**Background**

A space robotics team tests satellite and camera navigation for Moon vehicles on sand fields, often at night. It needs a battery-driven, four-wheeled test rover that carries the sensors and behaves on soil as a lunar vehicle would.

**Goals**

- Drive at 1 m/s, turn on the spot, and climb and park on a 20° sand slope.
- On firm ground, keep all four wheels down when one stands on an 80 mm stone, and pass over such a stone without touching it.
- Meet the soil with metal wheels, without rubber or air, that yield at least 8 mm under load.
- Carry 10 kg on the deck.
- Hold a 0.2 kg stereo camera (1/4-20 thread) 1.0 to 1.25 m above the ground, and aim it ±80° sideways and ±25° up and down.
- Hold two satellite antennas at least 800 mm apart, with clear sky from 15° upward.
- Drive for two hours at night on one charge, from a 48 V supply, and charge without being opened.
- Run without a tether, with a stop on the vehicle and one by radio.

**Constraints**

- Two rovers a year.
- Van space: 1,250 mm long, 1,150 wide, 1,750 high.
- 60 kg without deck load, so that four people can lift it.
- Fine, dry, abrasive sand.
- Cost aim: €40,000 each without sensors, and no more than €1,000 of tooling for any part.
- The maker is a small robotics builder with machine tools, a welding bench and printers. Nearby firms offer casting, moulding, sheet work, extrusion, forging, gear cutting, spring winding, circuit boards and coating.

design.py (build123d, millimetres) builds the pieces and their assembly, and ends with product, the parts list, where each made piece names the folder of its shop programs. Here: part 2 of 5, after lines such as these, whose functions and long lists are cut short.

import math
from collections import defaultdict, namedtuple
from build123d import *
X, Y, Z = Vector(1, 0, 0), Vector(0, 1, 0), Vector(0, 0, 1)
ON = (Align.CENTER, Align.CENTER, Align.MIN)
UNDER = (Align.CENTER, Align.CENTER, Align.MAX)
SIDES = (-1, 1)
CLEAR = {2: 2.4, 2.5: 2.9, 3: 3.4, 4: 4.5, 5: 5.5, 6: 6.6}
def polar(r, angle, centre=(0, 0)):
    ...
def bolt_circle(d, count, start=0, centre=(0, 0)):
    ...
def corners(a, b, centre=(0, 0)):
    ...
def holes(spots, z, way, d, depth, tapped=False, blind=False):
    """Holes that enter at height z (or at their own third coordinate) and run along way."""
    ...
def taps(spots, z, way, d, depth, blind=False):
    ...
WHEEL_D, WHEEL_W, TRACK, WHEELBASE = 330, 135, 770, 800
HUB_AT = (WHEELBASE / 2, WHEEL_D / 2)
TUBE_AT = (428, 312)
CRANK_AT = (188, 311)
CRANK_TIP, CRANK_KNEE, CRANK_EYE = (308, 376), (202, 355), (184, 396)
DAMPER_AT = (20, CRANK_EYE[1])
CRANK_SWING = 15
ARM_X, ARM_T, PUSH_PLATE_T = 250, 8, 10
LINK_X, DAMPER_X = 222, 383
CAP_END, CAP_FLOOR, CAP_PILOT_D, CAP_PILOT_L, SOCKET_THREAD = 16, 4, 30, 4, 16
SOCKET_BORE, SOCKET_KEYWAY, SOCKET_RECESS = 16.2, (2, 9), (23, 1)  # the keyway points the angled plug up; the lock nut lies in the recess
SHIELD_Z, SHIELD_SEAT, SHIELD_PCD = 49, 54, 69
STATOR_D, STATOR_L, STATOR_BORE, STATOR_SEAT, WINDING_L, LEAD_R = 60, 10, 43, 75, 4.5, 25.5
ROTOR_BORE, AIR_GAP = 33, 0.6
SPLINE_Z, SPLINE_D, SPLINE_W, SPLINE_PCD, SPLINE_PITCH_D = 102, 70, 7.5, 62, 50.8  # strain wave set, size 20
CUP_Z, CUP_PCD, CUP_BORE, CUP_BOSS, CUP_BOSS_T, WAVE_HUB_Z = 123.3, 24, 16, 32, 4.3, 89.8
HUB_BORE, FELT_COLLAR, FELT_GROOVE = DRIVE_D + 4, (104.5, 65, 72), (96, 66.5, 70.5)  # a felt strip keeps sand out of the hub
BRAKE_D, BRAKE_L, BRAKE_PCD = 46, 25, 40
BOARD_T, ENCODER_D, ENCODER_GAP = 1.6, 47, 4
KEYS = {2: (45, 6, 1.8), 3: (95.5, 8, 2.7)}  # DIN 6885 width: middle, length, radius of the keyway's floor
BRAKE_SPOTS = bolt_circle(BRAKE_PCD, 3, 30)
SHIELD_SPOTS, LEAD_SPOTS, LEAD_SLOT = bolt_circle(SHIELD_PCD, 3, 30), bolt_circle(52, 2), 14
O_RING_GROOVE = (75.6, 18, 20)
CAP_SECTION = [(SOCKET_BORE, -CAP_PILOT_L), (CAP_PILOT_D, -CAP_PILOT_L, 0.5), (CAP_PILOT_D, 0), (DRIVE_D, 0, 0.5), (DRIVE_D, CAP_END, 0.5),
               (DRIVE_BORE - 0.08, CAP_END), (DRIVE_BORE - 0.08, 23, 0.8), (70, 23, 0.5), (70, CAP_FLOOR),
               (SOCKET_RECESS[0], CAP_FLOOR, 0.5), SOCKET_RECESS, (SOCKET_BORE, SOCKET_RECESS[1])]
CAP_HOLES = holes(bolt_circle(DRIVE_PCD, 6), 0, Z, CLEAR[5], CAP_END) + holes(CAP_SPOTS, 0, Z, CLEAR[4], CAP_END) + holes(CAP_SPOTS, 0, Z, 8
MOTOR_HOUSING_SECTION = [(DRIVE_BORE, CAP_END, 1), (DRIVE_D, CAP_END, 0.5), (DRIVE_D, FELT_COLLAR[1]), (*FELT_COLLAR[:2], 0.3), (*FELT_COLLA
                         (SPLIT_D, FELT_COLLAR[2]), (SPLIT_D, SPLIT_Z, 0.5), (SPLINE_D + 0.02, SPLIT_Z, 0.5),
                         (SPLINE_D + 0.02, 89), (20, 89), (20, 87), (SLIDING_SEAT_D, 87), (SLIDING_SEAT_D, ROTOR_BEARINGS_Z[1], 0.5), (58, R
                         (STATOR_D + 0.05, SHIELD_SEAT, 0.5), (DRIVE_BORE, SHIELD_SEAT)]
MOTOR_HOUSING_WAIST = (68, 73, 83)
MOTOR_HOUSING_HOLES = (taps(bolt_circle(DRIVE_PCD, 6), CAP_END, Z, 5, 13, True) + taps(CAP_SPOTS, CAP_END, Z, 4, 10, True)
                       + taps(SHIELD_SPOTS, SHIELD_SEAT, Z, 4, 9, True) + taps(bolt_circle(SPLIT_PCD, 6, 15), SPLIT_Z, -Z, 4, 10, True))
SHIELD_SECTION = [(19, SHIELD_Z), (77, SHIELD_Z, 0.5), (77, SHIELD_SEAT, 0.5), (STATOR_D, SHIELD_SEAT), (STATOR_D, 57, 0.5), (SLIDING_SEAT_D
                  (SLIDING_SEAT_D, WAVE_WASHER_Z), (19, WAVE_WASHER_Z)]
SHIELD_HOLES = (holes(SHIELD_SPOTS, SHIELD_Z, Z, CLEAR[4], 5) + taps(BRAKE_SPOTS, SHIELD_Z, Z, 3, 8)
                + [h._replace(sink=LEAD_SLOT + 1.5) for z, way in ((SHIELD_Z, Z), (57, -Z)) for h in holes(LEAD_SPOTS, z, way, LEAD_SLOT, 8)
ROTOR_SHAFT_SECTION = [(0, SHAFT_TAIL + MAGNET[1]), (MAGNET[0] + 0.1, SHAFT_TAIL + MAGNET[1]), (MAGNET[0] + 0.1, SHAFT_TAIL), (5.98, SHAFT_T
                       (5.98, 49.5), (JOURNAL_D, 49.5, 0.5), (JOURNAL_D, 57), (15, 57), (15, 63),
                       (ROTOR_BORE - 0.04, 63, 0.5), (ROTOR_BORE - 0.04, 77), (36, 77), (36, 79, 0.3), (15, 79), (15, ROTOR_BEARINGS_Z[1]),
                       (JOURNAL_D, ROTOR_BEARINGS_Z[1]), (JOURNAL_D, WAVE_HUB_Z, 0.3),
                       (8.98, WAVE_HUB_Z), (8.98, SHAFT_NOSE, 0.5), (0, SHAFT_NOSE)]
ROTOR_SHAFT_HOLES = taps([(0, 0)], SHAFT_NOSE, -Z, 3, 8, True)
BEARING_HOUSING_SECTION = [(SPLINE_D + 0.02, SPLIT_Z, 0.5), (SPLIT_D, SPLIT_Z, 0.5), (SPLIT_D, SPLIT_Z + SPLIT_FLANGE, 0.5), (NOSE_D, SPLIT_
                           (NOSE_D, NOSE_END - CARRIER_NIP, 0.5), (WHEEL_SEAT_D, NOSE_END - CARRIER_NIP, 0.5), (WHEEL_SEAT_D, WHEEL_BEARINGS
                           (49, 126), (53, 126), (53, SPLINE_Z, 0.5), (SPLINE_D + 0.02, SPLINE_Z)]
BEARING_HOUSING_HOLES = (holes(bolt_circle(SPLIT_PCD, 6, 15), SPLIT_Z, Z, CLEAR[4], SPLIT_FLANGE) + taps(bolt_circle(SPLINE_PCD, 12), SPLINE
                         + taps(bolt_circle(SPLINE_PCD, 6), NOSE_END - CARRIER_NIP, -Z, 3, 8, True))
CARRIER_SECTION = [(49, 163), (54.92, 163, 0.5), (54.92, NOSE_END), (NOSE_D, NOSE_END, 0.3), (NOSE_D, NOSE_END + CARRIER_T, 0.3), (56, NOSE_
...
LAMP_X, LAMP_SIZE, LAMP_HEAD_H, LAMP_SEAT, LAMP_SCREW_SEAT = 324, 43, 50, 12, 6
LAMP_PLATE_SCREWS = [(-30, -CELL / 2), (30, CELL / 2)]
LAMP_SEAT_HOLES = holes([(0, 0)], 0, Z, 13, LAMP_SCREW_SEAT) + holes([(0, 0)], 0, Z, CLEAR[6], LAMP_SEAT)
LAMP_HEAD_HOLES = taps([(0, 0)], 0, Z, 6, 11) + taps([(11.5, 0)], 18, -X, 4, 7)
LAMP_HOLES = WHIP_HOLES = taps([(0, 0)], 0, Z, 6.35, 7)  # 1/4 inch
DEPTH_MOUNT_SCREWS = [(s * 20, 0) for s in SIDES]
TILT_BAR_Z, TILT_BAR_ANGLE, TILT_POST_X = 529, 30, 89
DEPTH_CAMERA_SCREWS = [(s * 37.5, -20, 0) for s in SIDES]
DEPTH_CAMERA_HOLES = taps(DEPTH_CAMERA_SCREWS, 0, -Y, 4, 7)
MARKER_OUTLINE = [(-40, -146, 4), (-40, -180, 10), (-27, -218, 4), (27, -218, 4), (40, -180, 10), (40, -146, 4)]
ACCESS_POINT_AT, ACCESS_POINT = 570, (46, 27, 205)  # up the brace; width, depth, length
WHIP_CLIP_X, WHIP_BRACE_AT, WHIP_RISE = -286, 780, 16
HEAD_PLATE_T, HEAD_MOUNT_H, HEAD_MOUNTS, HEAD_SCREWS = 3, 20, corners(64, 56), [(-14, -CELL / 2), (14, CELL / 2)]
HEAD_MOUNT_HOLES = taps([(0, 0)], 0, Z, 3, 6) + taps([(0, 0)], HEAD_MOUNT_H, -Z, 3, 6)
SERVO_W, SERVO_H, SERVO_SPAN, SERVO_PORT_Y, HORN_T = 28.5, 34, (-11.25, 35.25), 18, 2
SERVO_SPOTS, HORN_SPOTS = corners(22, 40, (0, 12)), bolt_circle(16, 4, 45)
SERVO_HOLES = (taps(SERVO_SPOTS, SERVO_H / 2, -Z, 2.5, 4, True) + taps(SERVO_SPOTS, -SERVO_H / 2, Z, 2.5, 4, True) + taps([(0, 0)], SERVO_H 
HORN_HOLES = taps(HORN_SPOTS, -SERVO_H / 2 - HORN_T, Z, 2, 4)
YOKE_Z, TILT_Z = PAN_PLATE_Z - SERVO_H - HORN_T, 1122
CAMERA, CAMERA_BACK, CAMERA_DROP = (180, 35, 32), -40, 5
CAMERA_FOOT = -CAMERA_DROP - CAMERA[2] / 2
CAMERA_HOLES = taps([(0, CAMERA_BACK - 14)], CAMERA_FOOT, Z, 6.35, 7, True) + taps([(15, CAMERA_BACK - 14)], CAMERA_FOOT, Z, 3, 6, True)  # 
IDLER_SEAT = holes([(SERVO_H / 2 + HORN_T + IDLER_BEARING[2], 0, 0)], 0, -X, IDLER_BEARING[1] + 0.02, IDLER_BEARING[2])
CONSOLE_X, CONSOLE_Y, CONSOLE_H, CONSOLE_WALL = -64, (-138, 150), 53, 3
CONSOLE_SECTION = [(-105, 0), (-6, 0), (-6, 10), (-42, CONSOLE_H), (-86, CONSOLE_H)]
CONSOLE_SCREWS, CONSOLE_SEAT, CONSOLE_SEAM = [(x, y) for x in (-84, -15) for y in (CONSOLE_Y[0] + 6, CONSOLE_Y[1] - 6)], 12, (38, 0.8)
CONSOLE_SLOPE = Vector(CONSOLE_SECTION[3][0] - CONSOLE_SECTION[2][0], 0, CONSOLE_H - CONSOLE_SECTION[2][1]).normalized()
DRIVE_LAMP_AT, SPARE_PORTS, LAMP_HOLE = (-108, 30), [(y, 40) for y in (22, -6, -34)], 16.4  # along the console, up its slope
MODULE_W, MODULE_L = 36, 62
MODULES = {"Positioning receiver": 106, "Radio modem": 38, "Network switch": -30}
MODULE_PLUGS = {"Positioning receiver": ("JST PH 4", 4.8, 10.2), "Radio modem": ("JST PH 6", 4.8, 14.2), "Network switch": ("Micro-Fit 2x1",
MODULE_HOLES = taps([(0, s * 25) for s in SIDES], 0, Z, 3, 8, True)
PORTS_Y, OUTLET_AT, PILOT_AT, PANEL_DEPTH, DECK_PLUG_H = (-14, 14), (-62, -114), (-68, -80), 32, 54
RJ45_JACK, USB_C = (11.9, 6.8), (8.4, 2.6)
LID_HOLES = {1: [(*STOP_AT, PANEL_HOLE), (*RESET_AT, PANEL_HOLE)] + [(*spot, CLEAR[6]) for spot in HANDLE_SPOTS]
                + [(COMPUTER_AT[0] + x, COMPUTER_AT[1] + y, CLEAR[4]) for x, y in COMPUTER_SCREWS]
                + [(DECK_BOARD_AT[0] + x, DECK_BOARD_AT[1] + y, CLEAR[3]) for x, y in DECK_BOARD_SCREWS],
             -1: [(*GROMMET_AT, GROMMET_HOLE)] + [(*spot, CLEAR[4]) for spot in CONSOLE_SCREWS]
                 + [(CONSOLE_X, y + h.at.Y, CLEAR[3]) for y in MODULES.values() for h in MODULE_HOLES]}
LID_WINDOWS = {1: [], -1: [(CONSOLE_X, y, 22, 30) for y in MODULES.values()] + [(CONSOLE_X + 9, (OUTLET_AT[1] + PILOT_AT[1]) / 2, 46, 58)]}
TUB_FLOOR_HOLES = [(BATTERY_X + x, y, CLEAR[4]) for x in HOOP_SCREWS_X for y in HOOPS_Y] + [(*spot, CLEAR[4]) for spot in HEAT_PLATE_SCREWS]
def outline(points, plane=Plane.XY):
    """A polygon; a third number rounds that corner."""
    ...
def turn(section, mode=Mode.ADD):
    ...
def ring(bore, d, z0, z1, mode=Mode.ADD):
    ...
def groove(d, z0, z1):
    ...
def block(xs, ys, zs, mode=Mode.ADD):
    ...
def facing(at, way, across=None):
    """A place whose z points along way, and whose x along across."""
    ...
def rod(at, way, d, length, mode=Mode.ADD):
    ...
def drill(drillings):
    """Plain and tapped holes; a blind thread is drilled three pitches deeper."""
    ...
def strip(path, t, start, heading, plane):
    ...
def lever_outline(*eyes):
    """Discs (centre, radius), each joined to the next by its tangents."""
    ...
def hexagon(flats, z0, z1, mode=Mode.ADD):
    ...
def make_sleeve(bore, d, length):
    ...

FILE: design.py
# ==== Wheel drive

def make_drive_cap():
    with BuildPart() as cap:
        turn(CAP_SECTION)
        groove(*O_RING_GROOVE)
        block((0, SOCKET_KEYWAY[1]), (-SOCKET_KEYWAY[0] / 2, SOCKET_KEYWAY[0] / 2), (-CAP_PILOT_L, CAP_FLOOR), Mode.SUBTRACT)
        drill(CAP_HOLES)
    return cap.part


def make_motor_housing():
    with BuildPart() as housing:
        turn(MOTOR_HOUSING_SECTION)
        groove(*MOTOR_HOUSING_WAIST)
        groove(*FELT_GROOVE)
        drill(MOTOR_HOUSING_HOLES)
    return housing.part


def make_end_shield():
    with BuildPart() as shield:
        turn(SHIELD_SECTION)
        drill(SHIELD_HOLES)
        for x, _ in LEAD_SPOTS:  # open to the rim, so that the shield comes off past the leads' plugs
            block((x, 2 * x), (-LEAD_SLOT / 2, LEAD_SLOT / 2), (SHIELD_Z, STATOR_SEAT), Mode.SUBTRACT)
    return shield.part


def key_place(width):
    z, _, floor = KEYS[width]
    return facing((floor, 0, z), X, Z)


def make_rotor_shaft():
    with BuildPart() as shaft:
        turn(ROTOR_SHAFT_SECTION)
        drill(ROTOR_SHAFT_HOLES)
        for width, (_, length, _) in KEYS.items():
            with BuildSketch(Plane(key_place(width))):
                SlotOverall(length, width)
            extrude(amount=width, mode=Mode.SUBTRACT)
    return shaft.part


def make_bearing_housing():
    with BuildPart() as housing:
        turn(BEARING_HOUSING_SECTION)
        drill(BEARING_HOUSING_HOLES)
    return housing.part


def make_seal_carrier():
    with BuildPart() as carrier:
        turn(CARRIER_SECTION)
        drill(CARRIER_HOLES)
    return carrier.part


def make_output_shaft():
    with BuildPart() as shaft:
        turn(OUTPUT_SECTION)
        groove(*THREAD_RELIEF)
        drill(OUTPUT_HOLES)
    return shaft.part


def make_inner_spacer():
    with BuildPart() as spacer:
        turn(INNER_SPACER_SECTION)
    return spacer.part


def make_outer_spacer():
    with BuildPart() as spacer:
        turn(OUTER_SPACER_SECTION)
    return spacer.part


def make_cup_washer(t=CUP_WASHER_T):
    with BuildPart() as washer:
        with BuildSketch():
            Circle(CUP_BOSS / 2)
            Circle(CUP_BORE / 2, mode=Mode.SUBTRACT)
            with PolarLocations(CUP_PCD / 2, 8):
                Circle(CLEAR[3] / 2, mode=Mode.SUBTRACT)
        extrude(amount=t)
    return washer.part


def make_stator():
    inner, outer, top = STATOR_BORE + 2.6, STATOR_D - 3.6, STATOR_SEAT - STATOR_L
    with BuildPart() as stator:
        ring(STATOR_BORE, STATOR_D, top, STATOR_SEAT)
        turn([(inner, top - WINDING_L, 1.3), (outer, top - WINDING_L, 1.3), (outer, STATOR_SEAT + WINDING_L, 1.3), (inner, STATOR_SEAT + WINDING_L, 1.3)])
        block((LEAD_R - 3, LEAD_R + 2), (-6, 6), (top - WINDING_L - 1.2, top - WINDING_L))  # Hall sensor board
    return stator.part


def make_rotor():
    with BuildPart() as rotor:
        ring(ROTOR_BORE, STATOR_BORE - 2 * AIR_GAP, STATOR_SEAT - STATOR_L - 2, STATOR_SEAT + 2)
    return rotor.part


def make_circular_spline():
    with BuildPart() as spline:
        turn([(SPLINE_PITCH_D + 0.1, SPLINE_Z - SPLINE_W), (SPLINE_D, SPLINE_Z - SPLINE_W, 0.7), (SPLINE_D, SPLINE_Z, 0.7), (SPLINE_PITCH_D + 0.1, SPLINE_Z)])
        drill(holes(bolt_circle(SPLINE_PCD, 12), SPLINE_Z, -Z, 3.5, SPLINE_W))
    return spline.part


def make_flexspline():
    d, mouth = SPLINE_PITCH_D - 0.4, SPLINE_Z - SPLINE_W
    with BuildPart() as cup:
        turn([(d - 1.8, mouth), (d, mouth), (d, CUP_Z - 0.3, 2.2), (CUP_BOSS, CUP_Z - 0.3), (CUP_BOSS, CUP_Z), (CUP_BORE, CUP_Z, 0.5), (CUP_BORE, CUP_Z - CUP_BOSS_T),
              (CUP_BOSS, CUP_Z - CUP_BOSS_T), (CUP_BOSS, CUP_Z - 1), (d - 1.8, CUP_Z - 1, 1.8)])
        drill(holes(bolt_circle(CUP_PCD, 8), CUP_Z, -Z, 3.5, CUP_BOSS_T))
    return cup.part


def make_wave_generator():
    with BuildPart() as plug:
        turn([(9, WAVE_HUB_Z, 0.5), (21, WAVE_HUB_Z), (21, SPLINE_Z - 7.2), (48.3, SPLINE_Z - 7.2), (48.3, SPLINE_Z, 0.5), (9, SPLINE_Z)])
        block((0, 5.9), (-1.5, 1.5), (WAVE_HUB_Z, SPLINE_Z), Mode.SUBTRACT)
    return plug.part


def make_brake_body():
    with BuildPart() as body:
        turn([(11.5, SHIELD_Z - BRAKE_L), (BRAKE_D, SHIELD_Z - BRAKE_L, 0.5), (BRAKE_D, SHIELD_Z - 4.1), (11.5, SHIELD_Z - 4.1)])
        for spot in BRAKE_SPOTS:
            rod((*spot, SHIELD_Z), -Z, 5, 5)
        drill(holes(BRAKE_SPOTS, SHIELD_Z, -Z, 3.2, BRAKE_L))
    return body.part


def make_brake_disc():
    with BuildPart() as disc:
        turn([(6, SHIELD_Z - 8), (10.5, SHIELD_Z - 8), (10.5, SHIELD_Z - 4.05), (33, SHIELD_Z - 4.05), (33, SHIELD_Z - 0.05), (6, SHIELD_Z - 0.05)])
        block((0, 4), (-1, 1), (SHIELD_Z - 8, SHIELD_Z), Mode.SUBTRACT)
    return disc.part


def make_encoder_board():
    with BuildPart() as board:
        with BuildSketch():
            Circle(ENCODER_D / 2)
            with Locations(*[(x, -y) for x, y in BRAKE_SPOTS]):
                Circle(1.6, mode=Mode.SUBTRACT)
        extrude(amount=BOARD_T)
    return board.part


def make_drive_socket():
    with BuildPart() as socket:
        turn([(0, -14), (14, -14), (14, -7), (20, -7), (20, -CAP_PILOT_L), (SOCKET_THREAD, -CAP_PILOT_L), (SOCKET_THREAD, CAP_FLOOR), (14, CAP_FLOOR, 0.6), (14, -3), (0, -3)])
        block((7.5, SOCKET_KEYWAY[1] - 0.2), (-0.9, 0.9), (-CAP_PILOT_L, 0))  # key
    return socket.part


def make_socket_nut():
    with BuildPart() as nut:
        ring(SOCKET_THREAD, SOCKET_RECESS[0] - 1, SOCKET_RECESS[1], CAP_FLOOR)
        block((-1, 1), (-SOCKET_THREAD, SOCKET_THREAD), (CAP_FLOOR - 1, CAP_FLOOR), Mode.SUBTRACT)
    return nut.part


def make_drive_plug():
    with BuildPart() as plug:
        turn([(0, -23), (19, -23, 2), (19, -7), (14.04, -7), (14.04, -14), (0, -14)])
        rod((7.5, 0, -16.5), X, 11, 12)
    return plug.part


# ==== Wheel

def make_wheel_hub():
    with BuildPart() as hub:
        turn(HUB_SECTION)
        groove(*HUB_GROOVE)
        drill(HUB_HOLES)
    return hub.part


def spring_ring_flat(slit=False):
    with BuildSketch() as flat:
        Circle(RING_D / 2)
        Circle(HUB_WAIST / 2 + 0.15, mode=Mode.SUBTRACT)
        with PolarLocations(RING_PCD / 2, 6):
            Circle(CLEAR[4] / 2, mode=Mode.SUBTRACT)
        with PolarLocations(0, LEAVES), Locations((LEAF_ROOT + LEAF_LEG / 2, -LEAF_FOLD - LEAF_T / 2)):
            SlotCenterToCenter(LEAF_LEG, ROOT_SLOT, mode=Mode.SUBTRACT)
            if slit:
                with Locations((0, ROOT_SLOT / 2)):
                    Rectangle(RING_D / 2 - LEAF_ROOT, BLADE_SLIT, align=(Align.MIN, Align.MAX), mode=Mode.SUBTRACT)
    return flat.sketch


def make_spring_ring():
    with BuildPart() as side:
        extrude(spring_ring_flat(), RING_T)
    return side.part


def make_keyhole_ring():
    """The outer ring: each leaf slides in through its own keyhole, and the hub cover shuts them all."""
    with BuildPart() as side:
        extrude(spring_ring_flat(slit=True), RING_T)
        drill(KEYHOLE_RING_HOLES)
    return side.part


def leaf_window():
    with BuildSketch() as window:
        RectangleRounded(*LEAF_WINDOW)
    return window.sketch


def radial_holes(angle, lanes):
    return holes([(*polar(BAND_R - 2, angle), s * lane) for lane in lanes for s in SIDES], 0, Vector(*polar(1, angle)), RIVET_HOLE, 4)


def make_wheel_leaf():
    """The folded root stands out at both edges and sits in the rings' slots; the heel bears on the band, which keeps the bending away from the rivets."""
    tab, end = LEAF_ROOT + LEAF_LEG, LEAF_W / 2 + RING_T
    with BuildPart() as leaf:
        extrude(strip(*LEAF_STRIP), end, both=True)
        for s in SIDES:
            edge = [(tab - LEAF_LEAD_IN, end), (tab, end - LEAF_LEAD_IN), (tab, LEAF_W / 2), (WHEEL_D, LEAF_W / 2), (WHEEL_D, end)]
            extrude(outline([(x, s * z) for x, z in edge], Plane.XZ), WHEEL_D, both=True, mode=Mode.SUBTRACT)
        blade = Plane(origin=(LEAF_RISE, LEAF_R), x_dir=polar(1, LEAF_WINDOW_AT), z_dir=polar(1, LEAF_WINDOW_AT - 90))
        extrude(blade * leaf_window(), LEAF_R + 1, mode=Mode.SUBTRACT)
        drill(radial_holes(FOOT_ANGLE, FOOT_LANES))
    return leaf.part


def tread_strip(radius, start, sweep, lines):
    with BuildPart() as band:
        with BuildSketch(Plane.XZ.rotated((0, 0, start))), Locations((radius + BAND_T / 2, 0)):
            RectangleRounded(BAND_T, WHEEL_W, TREAD_EDGE_R)
        revolve(axis=Axis.Z, revolution_arc=sweep)
        with Locations(*[facing(h.at, h.way) for _, angle, lane in lines for h in radial_holes(angle, [lane])]):
            Cylinder(RIVET_HOLE / 2, 4, align=ON, mode=Mode.SUBTRACT)
    return band.part


def make_tread_band():
    return tread_strip(*TREAD_STRIPS["Tread band"])


def make_band_splice():
    return tread_strip(*TREAD_STRIPS["Band splice"])


def make_tread_rivet():
    """As set, with its bulb behind the thickest stack of sheets"""
    (d, head, high), grip = TREAD_RIVET, TILE_T + 2 * BAND_T + LEAF_T + 0.2
    with BuildPart() as rivet:
        turn([(0, -grip - 3), (d, -grip - 3), (1.4 * d, -grip - 0.6), (d, -grip), (d, 0), (head, 0), (d, high), (0, high)])
    return rivet.part


def tile_places():
    """The middle of each tile's leading edge, x along that edge."""
    return [Location(((k + 0.5) * TILE_W - WHEEL_W / 2, TILE_L / 2, 0), (0, 0, TILE_SLANT * (-1) ** k)) for k in range(TILES_ACROSS)]


def tile_row_flat():
    zigzag = [(k * TILE_W - WHEEL_W / 2, -(-1) ** k * TILE_W / 2 * math.tan(math.radians(TILE_SLANT))) for k in range(TILES_ACROSS + 1)]
    with BuildSketch() as flat:
        Polygon(*[(x, y - TILE_L / 2) for x, y in zigzag], *[(x, y + TILE_L / 2) for x, y in reversed(zigzag)], align=None)
        with GridLocations(TILE_W, 0, TILES_ACROSS, 1), Locations((0, 0), *bolt_circle(ROSETTE_D, 6)):
            Circle(TILE_HOLE / 2, mode=Mode.SUBTRACT)
        with Locations(*[(s * lane, -k * BAND_R * math.tan(math.radians(ROW_PITCH / 4))) for k, lane in RIVET_LANES for s in SIDES]):
            Circle(RIVET_HOLE / 2, mode=Mode.SUBTRACT)
    return flat.sketch


def make_tile_row():
    """Six tiles across the tread, each with a grouser; cut as one herringbone strip"""
    with BuildPart() as row:
        extrude(tile_row_flat(), TILE_T)
        ends = row.edges().filter_by(Axis.Y).group_by(Axis.X)
        trailing = row.faces().sort_by(Axis.Z)[-1].outer_wire().edges().sort_by(Axis.Y)[:TILES_ACROSS]
        fillet(ends[0] + ends[-1] + trailing, TREAD_EDGE_R)
        for place in tile_places():
            extrude(strip(GROUSER_PATH, TILE_T, (0, TILE_T / 2), 0, Plane(place * Plane.YZ.location)), GROUSER_L / 2, both=True)
        fillet(row.edges().group_by(Axis.Z)[-1].group_by(SortBy.LENGTH)[-1], TREAD_EDGE_R)
    return row.part


def make_hub_cover():
    with BuildPart() as cover:
        turn(COVER_SECTION)
        drill(COVER_HOLES)
    return cover.part


# ==== Axle and links

def make_cross_tube():
    with BuildPart() as tube:
        ring(TUBE_D - 2 * TUBE_WALL, TUBE_D, FITTING_L - ARM_X, ARM_X - FITTING_L)
    return tube.part


def make_tube_fitting():
    with BuildPart() as fitting:
        turn(FITTING_SECTION)
        with Locations(*[Rot(0, 0, s * FLAT_SPREAD) * Pos(FITTING_FLAT + 5, 0, 0) for s in SIDES]):
            Box(10, FITTING_D, FITTING_L, align=UNDER, mode=Mode.SUBTRACT)
        drill(FITTING_HOLES)
    return fitting.part


def drop_arm_flat():
    with BuildSketch() as flat:
        add(outline(ARM_OUTLINE))
        with Locations(HUB_AT, TUBE_AT):
            Circle(CAP_PILOT_D / 2 + 0.2, mode=Mode.SUBTRACT)
    return flat.sketch


def make_drop_arm():
    with BuildPart() as arm:
        extrude(drop_arm_flat(), ARM_T / 2, both=True)
        drill(ARM_HOLES)
    return arm.part


def pushrod_plate_flat():
    with BuildSketch() as flat:
        add(outline(PUSH_PLATE_OUTLINE))
        add(outline(PUSH_PLATE_WINDOW), mode=Mode.SUBTRACT)
    return flat.sketch


def make_pushrod_plate():
    with BuildPart() as plate:
        extrude(pushrod_plate_flat(), PUSH_PLATE_T / 2, both=True)
        drill(PUSH_PLATE_HOLES)
    return plate.part


def link_length(kind):
    return math.dist(*LINKS[kind]) - 2 * ROD_END_FREE


def link_holes(kind):
    return taps([(0, 0)], 0, Z, 6, 18, True) + taps([(0, 0)], link_length(kind), -Z, 6, 18, True)


def link_bar(kind):
    with BuildPart() as bar:
        Cylinder(LINK_D / 2, link_length(kind), align=ON)
        drill(link_holes(kind))
    return bar.part


def make_upper_link():
    return link_bar("Upper link")


def make_lower_link():
    return link_bar("Lower link")


def make_pushrod():
    return link_bar("Pushrod")


def make_rod_end():
    with BuildPart() as eye:
        Cylinder(EYE_D / 2, EYE_W, rotation=(90, 0, 0))
        Cylinder(3, ROD_END_L, align=ON)
        Sphere(BALL_D / 2 + 0.03, rotation=(90, 0, 0), mode=Mode.SUBTRACT)
    return eye.part


def make_rod_end_ball():
    """The 9 mm ball and its two 2 mm spacers as one"""
    with BuildPart() as ball:
        Sphere(BALL_D / 2)
        Cylinder(4.2, BALL_W)
        Hole(3.01)
    return ball.part


def make_link_clevis():
    with BuildPart() as clevis:
        with BuildSketch(Plane.XZ.offset(-BALL_W / 2 - CLEVIS_CHEEKS[1])):
            Rectangle(CLEVIS_W, CLEVIS_RISE, align=(Align.CENTER, Align.MIN))
            with Locations((0, CLEVIS_RISE)):
                Circle(CLEVIS_W / 2)
        extrude(amount=BALL_W + sum(CLEVIS_CHEEKS))
        block((-CLEVIS_W, CLEVIS_W), (-BALL_W / 2, BALL_W / 2), (CLEVIS_FLOOR, 2 * CLEVIS_RISE), Mode.SUBTRACT)
        drill(CLEVIS_HOLES)
    return clevis.part


def make_link_bracket():
    with BuildPart() as bracket:
        extrude(strip(*VEE_STRIP), VEE_Z[1] - VEE_Z[0], dir=Z)
        drill(VEE_HOLES)
    return bracket.part


# ==== Bell cranks and dampers

def make_crank_shaft():
    with BuildPart() as shaft:
        turn(CRANK_SECTION)
        for span in CRANK_FLATS:
            block((CRANK_FLAT, CRANK_D), (-CRANK_D, CRANK_D), span, Mode.SUBTRACT)
    return shaft.part


def make_fork_spacer():
    with BuildPart() as spacer:
        turn(FORK_SPACER_SECTION)
    return spacer.part


def lever_bore():
    with BuildSketch() as bore, Locations(CRANK_AT):
        Circle(CRANK_D / 2 + 0.1)
        with Locations((0, CRANK_FLAT + 0.05)):
            Rectangle(CRANK_D, CRANK_D, align=(Align.CENTER, Align.MIN), mode=Mode.SUBTRACT)
    return bore.sketch


def long_lever_flat():
    reach = Vector(*CRANK_TIP) - Vector(*CRANK_AT)
    with BuildSketch() as flat:
        add(lever_outline((CRANK_AT, LEVER_HUB_R), (CRANK_TIP, LEVER_TIP_R)))
        add(lever_bore(), mode=Mode.SUBTRACT)
        with Locations(Vector(*CRANK_AT) + reach * 0.55):
            SlotOverall(reach.length / 2, 7, rotation=math.degrees(math.atan2(reach.Y, reach.X)), mode=Mode.SUBTRACT)
    return flat.sketch


def make_long_lever():
    with BuildPart() as lever:
        extrude(long_lever_flat(), LEVER_T / 2, both=True)
        drill(LONG_LEVER_HOLES)
    return lever.part


def short_lever_flat():
    with BuildSketch() as flat:
        add(lever_outline((CRANK_AT, LEVER_HUB_R), (CRANK_KNEE, 12), (CRANK_EYE, 9)))
        add(lever_bore(), mode=Mode.SUBTRACT)
        with Locations(CRANK_KNEE):
            Circle(4.5, mode=Mode.SUBTRACT)
        for end in (CRANK_AT, CRANK_EYE):
            leg = Vector(*end) - Vector(*CRANK_KNEE)
            with Locations(Vector(*CRANK_KNEE) + leg / 2):
                SlotOverall(20, 5, rotation=math.degrees(math.atan2(leg.Y, leg.X)), mode=Mode.SUBTRACT)
    return flat.sketch


def make_short_lever():
    with BuildPart() as lever:
        extrude(short_lever_flat(), LEVER_T / 2, both=True)
        drill(SHORT_LEVER_HOLES)
    return lever.part


def ear(points, t, hand, drillings):
    """A bearing plate; its seat opens toward +z or -z."""
    d, wide = PIVOT_SEAT_D, PIVOT_SEAT_L
    with BuildPart() as plate:
        extrude(outline(points), t / 2, both=True)
        with Locations(facing((*CRANK_AT, hand * t / 2), Z * hand)):
            CounterBoreHole(PIVOT_BALL_D / 2, d / 2, wide)
            Cone(d / 2, d / 2 + 0.4, 0.4, align=UNDER, mode=Mode.SUBTRACT)
        drill(drillings)
    return plate.part


def make_left_outer_ear():
    return ear(OUTER_EAR_OUTLINE, OUTER_EAR_T, 1, OUTER_EAR_HOLES)


def make_right_outer_ear():
    return mirror(make_left_outer_ear(), Plane.XY)


def make_left_inner_ear():
    return ear(INNER_EAR_OUTLINE, INNER_EAR_T, -1, INNER_EAR_HOLES)


def make_right_inner_ear():
    return mirror(make_left_inner_ear(), Plane.XY)

def make_damper_mount():
    with BuildPart() as mount:
        block((-DAMPER_MOUNT_L / 2, DAMPER_MOUNT_L / 2), (0, DAMPER_MOUNT_OUT), (-DAMPER_MOUNT_H / 2, DAMPER_MOUNT_H / 2))
        fillet(mount.edges().filter_by(Axis.Z), 2)
        with BuildSketch():
            with Locations(*[(s * (DAMPER_AT[0] + 5), DAMPER_X - BODY_SIDE) for s in SIDES]):
                RectangleRounded(40, DAMPER_EYE_W + 0.2, 4.5)
        extrude(amount=DAMPER_MOUNT_H, both=True, mode=Mode.SUBTRACT)
        drill(DAMPER_MOUNT_HOLES)
    return mount.part


def damper_travel(swing):
    """How far the damper lengthens when the crank's tip rises by that angle."""
    eye = Vector(*CRANK_AT) + (Vector(*CRANK_EYE) - Vector(*CRANK_AT)).rotate(Axis.Z, swing)
    return (eye - Vector(*DAMPER_AT)).length - DAMPER_L


def damper_eye(z):
    rod((-DAMPER_EYE_W / 2, 0, z), X, 17, DAMPER_EYE_W)
    rod((-DAMPER_EYE_W / 2, 0, z), X, 6.06, DAMPER_EYE_W, Mode.SUBTRACT)


def make_damper_body():
    low, high, (pocket, deep) = PISTON[0] + damper_travel(CRANK_SWING), PISTON[1] + damper_travel(-CRANK_SWING), REBOUND_POCKET
    with BuildPart() as body:
        turn([(0, 6), (10, 6), (10, DAMPER_THREAD[0]), (DAMPER_D, DAMPER_THREAD[0], 1), (DAMPER_D, DAMPER_NOSE, 1), (DAMPER_ROD_D + 0.06, DAMPER_NOSE),
              (DAMPER_ROD_D + 0.06, high + deep), (pocket, high + deep), (pocket, high), (20, high), (20, low), (0, low)])
        damper_eye(0)
    return body.part


def make_damper_rod():
    seat = SPRING_SEATS[1]
    with BuildPart() as plunger:
        turn([(0, PISTON[0]), (19.94, PISTON[0]), (19.94, PISTON[1]), (DAMPER_ROD_D, PISTON[1]), (DAMPER_ROD_D, seat + 4), (20, seat + 4), (20, seat + 7), (10, seat + 10),
              (10, DAMPER_L - 6), (0, DAMPER_L - 6)])
        damper_eye(DAMPER_L)
    return plunger.part


def make_spring_retainer():
    """A closed ring, captive behind the rod's eye; its pilot centres the spring."""
    seat = SPRING_SEATS[1]
    with BuildPart() as retainer:
        turn([(DAMPER_ROD_D, seat - SPRING_PILOT_L), (SPRING_PILOT_D, seat - SPRING_PILOT_L, 0.8), (SPRING_PILOT_D, seat), (SPRING_D + 2, seat), (SPRING_D + 2, seat + 4, 2),
              (DAMPER_ROD_D, seat + 4)])
    return retainer.part


def make_preload_collar():
    seat = SPRING_SEATS[0]
    with BuildPart() as collar:
        turn([(0, seat - COLLAR_T), (SPRING_D + 2, seat - COLLAR_T, 1), (SPRING_D + 2, seat), (SPRING_PILOT_D, seat), (SPRING_PILOT_D, seat + SPRING_PILOT_L, 0.8), (0, seat + SPRING_PILOT_L)])
        drill(COLLAR_HOLES + holes(bolt_circle(SPRING_D + 2, 6), seat, -Z, 5, COLLAR_T))  # notches for a hook spanner
    return collar.part


def make_suspension_spring():
    return make_sleeve(SPRING_D - 2 * SPRING_WIRE, SPRING_D, SPRING_SEATS[1] - SPRING_SEATS[0])


# ==== Body

def box_tube(length, wall, drillings):
    """40 x 20 tube along x, standing on its narrow side."""
    with BuildPart() as tube:
        with BuildSketch(Plane.YZ):
            Rectangle(RAIL_W, RAIL_H)
            Rectangle(RAIL_W - 2 * wall, RAIL_H - 2 * wall, mode=Mode.SUBTRACT)
        extrude(amount=length / 2, both=True)
        drill(drillings)
    return tube.part


def make_end_sill():
    length, wall, drillings = BODY_TUBES["End sill"]
    return box_tube(length, wall, drillings + SILL_PIN_HOLES)


def make_side_sill():
    return box_tube(*BODY_TUBES["Side sill"])


def make_top_end_rail():
    return box_tube(*BODY_TUBES["Top end rail"])


def make_top_side_rail():
    return box_tube(*BODY_TUBES["Top side rail"])


def make_corner_pillar():
    return box_tube(*BODY_TUBES["Corner pillar"])


def make_centre_pillar():
    return box_tube(*BODY_TUBES["Centre pillar"])


def make_small_crush_sleeve():
    return make_sleeve(*SLEEVES[CLEAR[5]][1:], RAIL_W)


def make_large_crush_sleeve():
    return make_sleeve(*SLEEVES[CLEAR[6]][1:], RAIL_W)


def make_rivet_nut():
    neck = RIVET_NUT_THREAD - RIVET_NUT_L
    with BuildPart() as nut:
        turn([(4, -RIVET_NUT_L), (RIVET_NUT_D, -RIVET_NUT_L, 0.4), (RIVET_NUT_D, (RIVET_NUT_D - RIVET_NUT_HEAD) / 2), (RIVET_NUT_HEAD, 0), (4.7, 0), (4.7, neck), (4, neck)])
    return nut.part


def make_tub():
    with BuildPart() as tub:
        extrude(strip(*TUB_STRIP), TUB_SIDE - TUB_T, both=True)
        for x, z, d in TUB_WALL_HOLES:
            rod((x, -TUB_END, z), Y, d, 2 * TUB_END, Mode.SUBTRACT)
        for x, y, d in TUB_FLOOR_HOLES:
            rod((x, y, BELLY_Z), Z, d, TUB_T, Mode.SUBTRACT)
        rod(ISOLATOR_AT, -Y, PANEL_HOLE, TUB_T, Mode.SUBTRACT)
    return tub.part


def side_sheet(cut_outs=()):
    with BuildPart() as panel:
        with BuildSketch():
            add(outline([(-TUB_END, BODY_TOP), (-TUB_END, BELLY_Z, TUB_BEND + TUB_T), (TUB_END, BELLY_Z, TUB_BEND + TUB_T), (TUB_END, BODY_TOP)]))
            for spot, d in [*cut_outs, *[(spot, TUB_PASS[CLEAR[5]] - 1) for spot in DAMPER_MOUNT_SCREWS]]:
                with Locations(spot):
                    Circle(d / 2, mode=Mode.SUBTRACT)
        extrude(amount=TUB_T / 2, both=True)
    return panel.part


def make_side_panel():
    return side_sheet()


def make_socket_panel():
    return side_sheet([(CHARGE_AT, PANEL_HOLE)])


def make_tub_shim():
    with BuildPart() as shim:
        Box(TUB_SHIM, TUB_SHIM, TUB_PLAY / 2, align=ON)
    return shim.part


def make_deck_shelf():
    with BuildPart() as shelf:
        with BuildSketch():
            add(outline([(SHELF_X, -BODY_END), (UPRIGHT_X + CELL / 2, -BODY_END, 4), (UPRIGHT_X + CELL / 2, -120, 4), (BODY_SIDE + 40, -90, 20), (BODY_SIDE + 40, 90, 20),
                         (UPRIGHT_X + CELL / 2, 120, 4), (UPRIGHT_X + CELL / 2, BODY_END, 4), (SHELF_X, BODY_END)]))
            with Locations(*POST_SCREWS):
                Circle(CLEAR[5] / 2, mode=Mode.SUBTRACT)
        extrude(amount=SHELF_T)
    return shelf.part


def lid(side):
    with BuildPart() as sheet:
        with BuildSketch():
            with Locations((side * sum(LID_X) / 2, 0)):
                RectangleRounded(LID_X[1] - LID_X[0], 2 * LID_END, 3)
            for x, y, d in LID_HOLES[side] + [(x, s * LID_SCREW_Y, LID_HOLE) for x in LID_SCREWS_X for s in SIDES if x * side > 0]:
                with Locations((x, y)):
                    Circle(d / 2, mode=Mode.SUBTRACT)
            for x, y, wide, long in LID_WINDOWS[side]:
                with Locations((x, y)):
                    RectangleRounded(wide, long, 4, mode=Mode.SUBTRACT)
        extrude(amount=LID_T)
    return sheet.part


def make_left_lid():
    return lid(1)


def make_right_lid():
    return lid(-1)


def make_marker_plate():
    with BuildPart() as plate:
        with BuildSketch():
            add(outline(MARKER_OUTLINE))
            with Locations(*[(x, -LID_SCREW_Y) for x in LID_SCREWS_X[2:4]]):
                Circle(CLEAR[4] / 2, mode=Mode.SUBTRACT)
        extrude(amount=MARKER_T)
    return plate.part


def make_seam_tape():
    with BuildPart() as tape:
        block((-5, 5), (MARKER_OUTLINE[0][1], LID_END), (0, FOIL_T))
    return tape.part


def make_edge_tape(s):
    """Seals an end of the right lid: it is folded over the lid's edge and the rail's."""
    steps = [(LID_END - 32, LID_TOP), (LID_END, LID_TOP), (LID_END, BODY_TOP), (BODY_END, BODY_TOP), (BODY_END, BODY_TOP - 12)]
    section = steps + [(y + FOIL_T, z + FOIL_T) for y, z in reversed(steps)]
    with BuildPart() as tape:
        extrude(outline([(s * y, z) for y, z in section], Plane.YZ.offset(-FRAME_SIDE)), FRAME_SIDE + CONSOLE_SECTION[0][0] - 1, dir=X)
        drill(holes([(x, s * LID_SCREW_Y) for x in LID_SCREWS_X[:2]], BODY_TOP, Z, 9, 2 * LID_T))
    return tape.part


def make_foil_patch(side, hole=0):
    with BuildPart() as patch:
        Box(side, side, FOIL_T, align=ON)
        if hole:
            Hole(hole / 2)
    return patch.part


# ==== Deck and gantry

def cell_centres(cells):
    return [(k - (cells - 1) / 2) * CELL for k in range(cells)]


def profile_outline(cells):
    """Corners of the slotted section, its long side along x."""
    slot, points = [(-w, d) for w, d in SLOT_HALF] + SLOT_HALF[::-1], []
    for quarter, (across, deep) in enumerate([(cells, 1), (1, cells)] * 2):
        side = [(0.8 - across * CELL / 2, 0), *[(c + w, d) for c in cell_centres(across) for w, d in slot], (across * CELL / 2 - 0.8, 0)]
        points += [tuple(Vector(x, d - deep * CELL / 2).rotate(Axis.Z, 90 * quarter))[:2] for x, d in side]
    return [(round(x, 2), round(y, 2)) for x, y in points]


def profile_voids(cells):
    half = [(2.8, LIP - CELL / 2), (2.8, -6.1), (6, -2.9), (6, 2.9), (2.8, 6.1), (2.8, CELL / 2 - LIP)]
    return [half + [(-x, -y) for x, y in half]] * (cells - 1)


def profile_holes(name):
    cells, length, ends = PROFILES[name]
    cores = [(c, 0) for c in cell_centres(cells)]
    return [hole for z, way in [(0, Z), (length, -Z)][:ends] for hole in taps(cores, z, way, 5, 14)]


def profile(name, top_break=0):
    cells, length, _ = PROFILES[name]
    with BuildPart() as bar:
        with BuildSketch():
            Polygon(*profile_outline(cells), align=None)
            for void in profile_voids(cells):
                Polygon(*void, align=None, mode=Mode.SUBTRACT)
            with GridLocations(CELL, 0, cells, 1):
                Circle(CORE_D / 2, mode=Mode.SUBTRACT)
        extrude(amount=length)
        if top_break:
            chamfer(bar.edges().group_by(Axis.Z)[-1], top_break)
        drill(profile_holes(name))
    return bar.part


def make_deck_post():
    return profile("Deck post")


def make_deck_side_rail():
    return profile("Deck side rail")


def make_cross_rail():
    return profile("Cross rail")


def make_upright():
    return profile("Upright", UPRIGHT_BREAK)


def make_low_crossbar():
    return profile("Low crossbar")


def make_camera_bar():
    return profile("Camera bar")


def make_front_brace():
    return profile("Front brace")


def make_rear_brace():
    return profile("Rear brace")


def make_gusset():
    with BuildPart() as gusset:
        with BuildSketch():
            add(outline([(0, 0, 2), (GUSSET_LEG, 0, 2), (0, GUSSET_LEG, 2)]))
            with Locations(*GUSSET_SPOTS):
                Circle(CLEAR[4] / 2, mode=Mode.SUBTRACT)
        extrude(amount=GUSSET_T / 2, both=True)
    return gusset.part


def make_slot_nut():
    half = [(2.9, -0.6), (2.9, -LIP), (5, -LIP), (5, -3.5), (3.5, -5)]
    with BuildPart() as nut:
        extrude(outline(half + [(-y, z) for y, z in reversed(half)], Plane.YZ), 5, both=True)
        Hole(2)
    return nut.part


def make_bracket(leg, screw):
    with BuildPart() as bracket:
        extrude(outline([(0, 0), (leg, 0), (leg, 3), (3, leg), (0, leg)], Plane.XZ), 9, both=True)
        block((3, leg), (-6.5, 6.5), (3, leg), Mode.SUBTRACT)
        drill(holes([(screw, 0)], 0, Z, CLEAR[4], 3) + holes([(0, 0)], screw, X, CLEAR[4], 3))
    return bracket.part


def make_pivot_fork(outside, inside, screw):
    with BuildPart() as fork:
        with BuildSketch(Plane.YZ):
            Rectangle(17, PIVOT_RISE, align=(Align.CENTER, Align.MIN))
            with Locations((0, PIVOT_RISE)):
                Circle(8.5)
                Circle(2.1, mode=Mode.SUBTRACT)
        extrude(amount=outside / 2, both=True)
        block((-inside / 2, inside / 2), (-CELL, CELL), (3, 2 * PIVOT_RISE), Mode.SUBTRACT)
        rod((0, 0, 0), Z, CLEAR[screw], 3, Mode.SUBTRACT)
    return fork.part


def make_end_cap():
    relief = [(PEG_LAND / 2, -PEG_D / 2), (PEG_D, -PEG_D / 2), (PEG_D, PEG_D / 2), (PEG_LAND / 2, PEG_D / 2), (PEG_WAIST / 2, 0)]
    with BuildPart() as cap:
        with GridLocations(CELL, 0, 2, 1):
            Cylinder(PEG_D / 2, PEG_L, align=UNDER)
        chamfer(cap.edges().group_by(Axis.Z)[0], PEG_LEAD_IN)
        for s in SIDES:
            extrude(outline([(CELL / 2 + s * x, y) for x, y in relief]), PEG_L, dir=-Z, mode=Mode.SUBTRACT)
        with BuildSketch():
            RectangleRounded(2 * CELL, CELL, 1.5)
        extrude(amount=END_CAP_T)
    return cap.part


def make_strap(wide, deep, d, aside):
    """Hook-and-loop tape, drawn tight round a profile and the cables that lie on its +y face."""
    def loop(t):
        x, y, crown = wide / 2 + t, deep / 2 + t, 0.4 * d + t / 2
        return outline([(-x, -y), (x, -y), (x, y), (aside + crown + t / 2, y + d), (aside - crown, y + d), (-x, y)])
    with BuildPart() as strap:
        extrude(loop(STRAP_T), STRAP_W / 2, both=True)
        extrude(loop(0), STRAP_W / 2, both=True, mode=Mode.SUBTRACT)
    return strap.part


def make_tube_strap():
    with BuildPart() as strap:
        for t, mode in ((STRAP_T, Mode.ADD), (0, Mode.SUBTRACT)):
            tube, cables = ((0, 0), TUBE_D / 2 + t), ((TUBE_D / 2 + DRIVE_CABLE_D - 1, 0), DRIVE_CABLE_D + t)
            extrude(lever_outline(tube, cables), 6, both=True, mode=mode)
        block((-TUBE_D / 2 - 4, -TUBE_D / 2 - 0.2), (-8, 8), (-9, 9))  # buckle
    return strap.part


# ==== Sensors and their mounts

def make_antenna_mount():
    reach, low = 2 * (ANTENNA_X - UPRIGHT_X) - CELL, -84
    with BuildPart() as mount:
        loft([outline([(0, -half), (out, -half, r), (out, half, r), (0, half)], Plane.XY.offset(z)) for z, half, out, r in ((low, CELL, 5, 2), (-6, 32, reach, 20), (0, 32, reach, 20))], ruled=True)
        loft([outline([(20, -half), (out, -half), (out, half), (20, half)], Plane.XY.offset(z)) for z, half, out in ((-52, 16, 26), (0, 22, 70))], mode=Mode.SUBTRACT)
        for y, z in ANTENNA_MOUNT_SCREWS:
            rod((0, y, z), X, CLEAR[4], MOUNT_WALL, Mode.SUBTRACT)
            rod((MOUNT_WALL, y, z), X, 9, reach, Mode.SUBTRACT)
        drill(holes([(reach / 2 + x, y) for x, y in ANTENNA_SCREWS], 0, -Z, 5, 8))
    return mount.part


def make_antenna():
    with BuildPart() as antenna:
        with BuildSketch():
            RectangleRounded(82, 62, 24)
        extrude(amount=17)
        chamfer(antenna.edges().group_by(Axis.Z)[-1], 4)
        with Locations((0, 0, 17)):
            Cylinder(22, 3, align=ON)
        drill(holes(ANTENNA_SCREWS, 0, Z, CLEAR[4], 4) + holes(ANTENNA_SCREWS, 4, Z, 9, 16))
    return antenna.part


def saddle(wide, seat):
    """Straddles a deck rail whose top lies at z = 0."""
    half = CELL / 2 + MOUNT_WALL
    extrude(outline([(-half, -2 * CELL), (half, -2 * CELL), (half, seat, 4), (-half, seat, 4)], Plane.YZ), wide / 2, both=True)
    block((-wide, wide), (-CELL / 2, CELL / 2 + 0.4), (-2 * CELL, 0), Mode.SUBTRACT)
    drill(holes([(0, -half, c - CELL) for c in cell_centres(2)], 0, Y, CLEAR[4], MOUNT_WALL))


def make_lamp_saddle():
    with BuildPart() as mount:
        saddle(44, LAMP_SEAT)
        drill(LAMP_SEAT_HOLES)
    return mount.part


def make_lamp_plate():
    with BuildPart() as plate:
        with BuildSketch():
            RectangleRounded(80, 2 * CELL, 4)
            with Locations(*LAMP_PLATE_SCREWS):
                Circle(CLEAR[4] / 2, mode=Mode.SUBTRACT)
        extrude(amount=MOUNT_WALL)
        Cylinder(17, LAMP_SEAT, align=ON)
        drill(LAMP_SEAT_HOLES)
    return plate.part


def make_lamp_head():
    with BuildPart() as head:
        turn([(0, 0), (30, 0), (30, 5, 1), (23, 5), (23, 34, 3), (9, 37), (9, LAMP_HEAD_H - 6), (26, LAMP_HEAD_H - 6, 1), (26, LAMP_HEAD_H), (6.35, LAMP_HEAD_H),
              (6.35, LAMP_HEAD_H + 6), (0, LAMP_HEAD_H + 6)])
        drill(LAMP_HEAD_HOLES)
    return head.part


def make_clamp_lever():
    with BuildPart() as lever:
        turn([(0, -6), (4, -6), (4, 0), (11, 0), (11, 16, 2), (0, 16)])
        extrude(outline([(0, 8), (34, 18, 2), (34, 24, 2), (0, 15)], Plane.XZ), 3.5, both=True)
    return lever.part


def make_lamp():
    half = LAMP_SIZE / 2
    with BuildPart() as lamp:
        Box(LAMP_SIZE, LAMP_SIZE, LAMP_SIZE, align=ON)
        fillet(lamp.edges().filter_by(Axis.Y), 4)
        with Locations(facing((0, -half, half), Y)):
            Cone(18, 10, 4, align=ON, mode=Mode.SUBTRACT)
        drill(LAMP_HOLES + holes([(x, half, z) for x, z in corners(14, 14, (0, half))], 0, -Y, 5, 1.5))
    return lamp.part


def make_lamp_lens():
    with BuildPart() as lens:
        turn([(0, 0), (20, 0), (20, 3.5, 2), (0, 3.5)])
    return lens.part


def make_left_tilt_post():
    face, high = PROFILES["Camera bar"][1] / 2 - TILT_POST_X, TILT_BAR_Z - DECK_TOP
    with BuildPart() as post:
        saddle(22, high - 10)
        rod((face, 0, high), X, 38, 24)
        drill(holes([(face, 0, high)], 0, X, CLEAR[5], 10) + holes([(face + 10, 0, high)], 0, X, 11, 30))
    return post.part


def make_right_tilt_post():
    return mirror(make_left_tilt_post(), Plane.YZ)


def make_depth_camera_mount():
    """Lies on the tilting bar; its tail is the upper marker plate."""
    top = CELL / 2 + MOUNT_WALL
    with BuildPart() as mount:
        extrude(outline([(-28, -CELL), (28, -CELL), (28, 64, 3), (-28, 64, 3)], Plane.XY.offset(CELL / 2)), MOUNT_WALL, dir=Z)
        block((-45, 45), (-CELL, -CELL / 2), (-CELL / 2, top))
        drill(holes(DEPTH_MOUNT_SCREWS, top, -Z, CLEAR[4], MOUNT_WALL) + holes(DEPTH_CAMERA_SCREWS, 0, Y, CLEAR[4], 5)
              + holes([(x, y + 5, z) for x, y, z in DEPTH_CAMERA_SCREWS], 0, Y, 9, 5))
    return mount.part


def make_depth_camera():
    with BuildPart() as camera:
        with BuildSketch(Plane.XZ.offset(CELL)):
            RectangleRounded(97, 27, 9)
        extrude(amount=18)
        for k in range(-5, 6):
            block((6 * k - 1.2, 6 * k + 1.2), (-CELL - 12, -CELL), (9, 14), Mode.SUBTRACT)  # cooling fins
        drill(DEPTH_CAMERA_HOLES)
    return camera.part


def make_depth_camera_face():
    with BuildPart() as face:
        with BuildSketch(Plane.XZ.offset(CELL + 18)):
            RectangleRounded(106, 33, 12)
        extrude(amount=13)
        chamfer(face.edges().group_by(Axis.Y)[0], 2)
        drill(holes([(s * 37.5, -CELL - 31, 0) for s in SIDES], 0, Y, 14, 13))
        block((-17, 17), (-CELL - 31, -CELL), (-10, 10), Mode.SUBTRACT)
    return face.part


def make_bar_clip():
    with BuildPart() as clip:
        block((-22, 22), (-MOUNT_WALL, CELL), (-16, 16))
        fillet(clip.edges().filter_by(Axis.X), 2)
        block((-22, 22), (0, CELL), (-CELL / 2 - 0.2, CELL / 2 + 0.2), Mode.SUBTRACT)
        drill(holes([(0, 0, 0)], 0, -Y, CLEAR[4], MOUNT_WALL))
    return clip.part


def make_whip_holder():
    with BuildPart() as holder:
        extrude(outline([(-9, 0), (12, 0), (12, 24), (9, 24), (9, MOUNT_WALL, 2), (-9, MOUNT_WALL)], Plane.XZ), 9, both=True)
        drill(holes([(0, 0)], 0, Z, CLEAR[4], MOUNT_WALL) + holes([(9, 0, WHIP_RISE)], 0, X, 6.6, 3))
    return holder.part


def make_whip_jack():
    with BuildPart() as jack:
        hexagon(8, -3, 0)
        turn([(0, -10), (4.5, -10), (4.5, 0), (6.35, 0), (6.35, 9), (0, 9)])
    return jack.part


def make_whip(lean, d, length):
    """A swivel aerial, folded toward its x by lean."""
    with BuildPart() as whip:
        Cylinder(d / 2, 16, align=ON)
        with Locations((0, 0, 16)):
            Sphere(d / 2 + 0.6)
        with Locations(Location((0, 0, 16), (0, lean, 0))):
            Cone(d / 2 - 0.2, 0.35 * d, length, align=ON)
        drill(WHIP_HOLES)
    return whip.part


def make_access_point():
    wide, deep, long = ACCESS_POINT
    with BuildPart() as case:
        with BuildSketch():
            RectangleRounded(wide, deep, 10)
        extrude(amount=long)
        fillet(case.edges().group_by(Axis.Z)[0], 8)
        for s in SIDES:
            rod((s * 12, 0, long), Z, 6.35, 6)
    return case.part


def make_access_point_clamp():
    """A slit collar; its foot is screwed to the brace, and a cross screw draws it shut."""
    wide, deep, _ = ACCESS_POINT
    with BuildPart() as clamp:
        with BuildSketch():
            RectangleRounded(wide + 6, deep + 6, 13)
            with Locations((0, -deep / 2 - 7)):
                Rectangle(14, 12)
        extrude(amount=17, both=True)
        block((-9, 9), (deep / 2 + 1, deep / 2 + 6), (-17, 17))
        block((-9, 9), (deep / 2 + 5, deep / 2 + 5 + MOUNT_WALL), (-33, 33))
        with BuildSketch():
            RectangleRounded(wide, deep, 10)
            Rectangle(2, deep + 2, align=(Align.CENTER, Align.MAX))
        extrude(amount=17, both=True, mode=Mode.SUBTRACT)
        drill(holes([(0, deep / 2 + 5, s * 25) for s in SIDES], 0, Y, CLEAR[4], MOUNT_WALL) + holes([(-7, -deep / 2 - 8, 0)], 0, X, CLEAR[3], 14))
    return clamp.part


# ==== Camera head

def make_head_plate():
    with BuildPart() as plate:
        with BuildSketch():
            RectangleRounded(78, 70, 6)
            with Locations(*HEAD_MOUNTS):
                Circle(CLEAR[3] / 2, mode=Mode.SUBTRACT)
            with Locations(*HEAD_SCREWS):
                Circle(CLEAR[4] / 2, mode=Mode.SUBTRACT)
        extrude(amount=HEAD_PLATE_T)
    return plate.part


def make_pan_plate():
    half = [(22, -18, 4), (26, -35, 4), (39, -35, 5), (39, -21, 4), (24, -8, 6), (24, 10, 6), (39, 21, 4), (39, 38, 5)]
    with BuildPart() as plate:
        with BuildSketch():
            add(outline(half + [(-x, y, r) for x, y, r in reversed(half)]))
            with Locations(*HEAD_MOUNTS):
                Circle(CLEAR[3] / 2, mode=Mode.SUBTRACT)
            with Locations(*SERVO_SPOTS):
                Circle(1.5, mode=Mode.SUBTRACT)
            Circle(4, mode=Mode.SUBTRACT)
        extrude(amount=HEAD_PLATE_T)
    return plate.part


def make_head_mount():
    with BuildPart() as mount:
        turn([(0, 0), (12, 0), (12, 7, 2), (7, 9), (7, 11), (12, 13, 2), (12, HEAD_MOUNT_H), (0, HEAD_MOUNT_H)])
        drill(HEAD_MOUNT_HOLES)
    return mount.part


def make_servo_case():
    with BuildPart() as case:
        block((-SERVO_W / 2, SERVO_W / 2), SERVO_SPAN, (-SERVO_H / 2, SERVO_H / 2))
        chamfer(case.edges().filter_by(Axis.Z), 1.5)
        drill(SERVO_HOLES[:-1] + holes([(0, 0)], -SERVO_H / 2, Z, 20.6, 2.05))
        rod((0, 0, SERVO_H / 2), Z, 5, HORN_T)  # idler post
        drill(SERVO_HOLES[-1:])
        for s in SIDES:
            block((s * (SERVO_W / 2 - 5), s * SERVO_W), (SERVO_PORT_Y - 2, SERVO_PORT_Y + 2), (-5, 5), Mode.SUBTRACT)  # bus sockets
    return case.part


def make_servo_horn():
    with BuildPart() as horn:
        rod((0, 0, -SERVO_H / 2 - HORN_T), Z, 20.5, HORN_T + 2)
        drill(HORN_HOLES)
    return horn.part


def make_pan_yoke():
    screw_z, half = TILT_Z + SERVO_SPOTS[1][1] - YOKE_Z, SERVO_H / 2
    with BuildPart() as yoke:
        extrude(outline([(-16, 0), (-16, screw_z - 5, 4), (16, screw_z - 5, 4), (16, 0)], Plane.YZ), half + 3, both=True)
        block((-half, half), (-16, 16), (-30, -3), Mode.SUBTRACT)
        drill(holes(HORN_SPOTS, 0, -Z, CLEAR[2], 3) + holes([(-half - 3, s * 11, screw_z) for s in SIDES], 0, X, CLEAR[2.5], SERVO_H + 6))
    return yoke.part


def make_camera_cradle():
    inside = SERVO_H / 2 + HORN_T
    with BuildPart() as cradle:
        extrude(outline([(13, 12, 11), (CAMERA_BACK, 12), (CAMERA_BACK, CAMERA_FOOT), (CAMERA_BACK - 26, CAMERA_FOOT), (CAMERA_BACK - 26, CAMERA_FOOT - 4),
                         (CAMERA_BACK + 8, CAMERA_FOOT - 4, 6), (13, -12, 11)], Plane.YZ.offset(-inside - 3)), 2 * inside + 7, dir=X)
        block((-inside, inside), (CAMERA_BACK + 5, 20), (-30, 20), Mode.SUBTRACT)
        drill(holes([(-inside, *spot) for spot in HORN_SPOTS], 0, -X, CLEAR[2], 3) + IDLER_SEAT)
        for h in CAMERA_HOLES:
            rod(h.at, -Z, h.d + 0.4, 4, Mode.SUBTRACT)
    return cradle.part


def make_stereo_camera():
    wide, deep, high = CAMERA
    with BuildPart() as camera:
        with BuildSketch(Plane.XZ.offset(-CAMERA_BACK)), Locations((0, -CAMERA_DROP)):
            RectangleRounded(wide, high, 4)
        extrude(amount=deep)
        with BuildSketch(Plane.XZ.offset(deep - CAMERA_BACK)), Locations((0, -CAMERA_DROP)):
            RectangleRounded(wide - 4, high - 5, 2)
        extrude(amount=-2, mode=Mode.SUBTRACT)
        drill(CAMERA_HOLES)
    return camera.part


def make_stereo_camera_face():
    wide, deep, high = CAMERA
    with BuildPart() as face:
        with BuildSketch(Plane.XZ.offset(deep - CAMERA_BACK)), Locations((0, -CAMERA_DROP)):
            RectangleRounded(wide - 4, high - 5, 2)
        extrude(amount=-2)
        with Locations(*[facing((s * 60, CAMERA_BACK - deep, -CAMERA_DROP), Y) for s in SIDES]):
            Cone(10, 6, 1.5, align=ON, mode=Mode.SUBTRACT)
    return face.part


def make_camera_screw():
    with BuildPart() as screw:
        turn([(0, -10), (6.35, -10), (6.35, 0), (11, 0), (11, 4), (17, 4, 1), (17, 13, 2), (0, 13)])
    return screw.part


# ==== Electrics

def on_slope(y, up):
    """A place on the console's sloping face."""
    x, z = CONSOLE_SECTION[2]
    return facing(Vector(x, y, z) + CONSOLE_SLOPE * up, Y.cross(CONSOLE_SLOPE), Y)


def console_section(inset, y):
    """The console's section, that far under its skin and open below."""
    (x0, _), (x1, _), *top = CONSOLE_SECTION
    with BuildSketch(Plane.XZ.offset(-y)) as section:
        add(outline([(2 * x0 - top[-1][0], -CONSOLE_H), (x1, -CONSOLE_H), *top]))
        offset(amount=-inset)
    return section.sketch


def make_console():
    (y0, y1), wall, (seam, seam_w) = CONSOLE_Y, CONSOLE_WALL, CONSOLE_SEAM
    with BuildPart() as console:
        extrude(outline(CONSOLE_SECTION, Plane.XZ.offset(-y0)), y1 - y0, dir=Y)
        extrude(console_section(wall, y0 + wall), y1 - y0 - 2 * wall, dir=Y, mode=Mode.SUBTRACT)
        for x, y in CONSOLE_SCREWS:
            block((x - 7, x + 7), (y - 7, y + 7), (0, CONSOLE_H))
        extrude(outline(CONSOLE_SECTION, Plane.XZ.offset(-y0)), y1 - y0, dir=Y, mode=Mode.INTERSECT)
        with BuildSketch(Plane.XY.offset(CONSOLE_SEAT)), Locations(*[(x, y + math.copysign(5, y)) for x, y in CONSOLE_SCREWS]):
            SlotCenterToCenter(10, 8.5, rotation=90)
        extrude(amount=CONSOLE_H, mode=Mode.SUBTRACT)
        extrude(outline(CONSOLE_SECTION, Plane.XZ.offset(-seam)) - console_section(seam_w, seam), seam_w / 2, both=True, mode=Mode.SUBTRACT)
        drill(holes(CONSOLE_SCREWS, 0, Z, CLEAR[4], CONSOLE_SEAT) + holes([OUTLET_AT], CONSOLE_H, -Z, 22.4, wall) + holes([PILOT_AT], CONSOLE_H, -Z, LAMP_HOLE, wall))
        with Locations(*[on_slope(*spot) for spot in (DRIVE_LAMP_AT, *SPARE_PORTS)]):
            Cylinder(LAMP_HOLE / 2, 2 * wall + 1, mode=Mode.SUBTRACT)
        with BuildSketch(Plane.XY.offset(CONSOLE_H)), Locations(*[(CONSOLE_X, y + port) for y in MODULES.values() for port in PORTS_Y]):
            RectangleRounded(25, 23, 2.5)
        extrude(amount=-wall, mode=Mode.SUBTRACT)
    return console.part


def port_flange(y, z0, z1):
    """A square flange with a round bezel and two screw heads."""
    extrude(outline([(-12, y - 11, 2), (12, y - 11, 2), (12, y + 11, 2), (-12, y + 11, 2)], Plane.XY.offset(z0)), z1 - z0, dir=Z)
    rod((0, y, z1), Z, 19, 0.8)
    rod((0, y, z1), Z, 17, 0.8, Mode.SUBTRACT)
    for s in SIDES:
        rod((s * 9.3, y + s * 8.3, z1), Z, 4, 0.8)


def make_port_cover():
    """Its slit skirt snaps in behind the console's wall."""
    skirt, barb, behind = LAMP_HOLE - 0.3, LAMP_HOLE + 0.8, -CONSOLE_WALL - 0.1
    with BuildPart() as cover:
        turn([(skirt - 1.2, 0), (skirt, 0), (skirt, behind), (barb, behind), (skirt - 0.4, behind - 1.5), (skirt - 1.2, behind - 1.5)])
        with PolarLocations(0, 3):
            Box(barb + 1, 3, 2 * CONSOLE_WALL, align=UNDER, mode=Mode.SUBTRACT)
        port_flange(0, 0, 1.5)
    return cover.part


def make_module(name):
    """A cased module that stands in the console, with two ports on top and a socket beneath."""
    with BuildPart() as module:
        Box(MODULE_W, MODULE_L, CONSOLE_H - CONSOLE_WALL - 1, align=ON)
        for y in PORTS_Y:
            port_flange(y, 0, CONSOLE_H + 1)
        with Locations(*[(0, y, CONSOLE_H + 1) for y in PORTS_Y]):
            if name == "Network switch":
                Box(*RJ45_JACK, 13, align=UNDER, mode=Mode.SUBTRACT)
            else:
                Cylinder(3.2, 6, align=ON)
        Box(*MODULE_PLUGS[name][1:], 6, align=ON, mode=Mode.SUBTRACT)
        drill(MODULE_HOLES)
    return module.part


def make_isolator():
    with BuildPart() as switch:
        with BuildSketch(), Locations((-14, 0)):
            RectangleRounded(64, 42, 3)
        extrude(amount=18)
        Cylinder(11, PANEL_THREAD_L, align=UNDER)
        rod((-8, 0, 18), Z, 18, 3)
        block((-17, 1), (-2.5, 2.5), (20, 29))
    return switch.part


def panel_barrel():
    """What a 22 mm switch or socket has behind the panel."""
    return [(0, -PANEL_DEPTH), (20, -PANEL_DEPTH), (20, -PANEL_THREAD_L), (22, -PANEL_THREAD_L), (22, 0)]
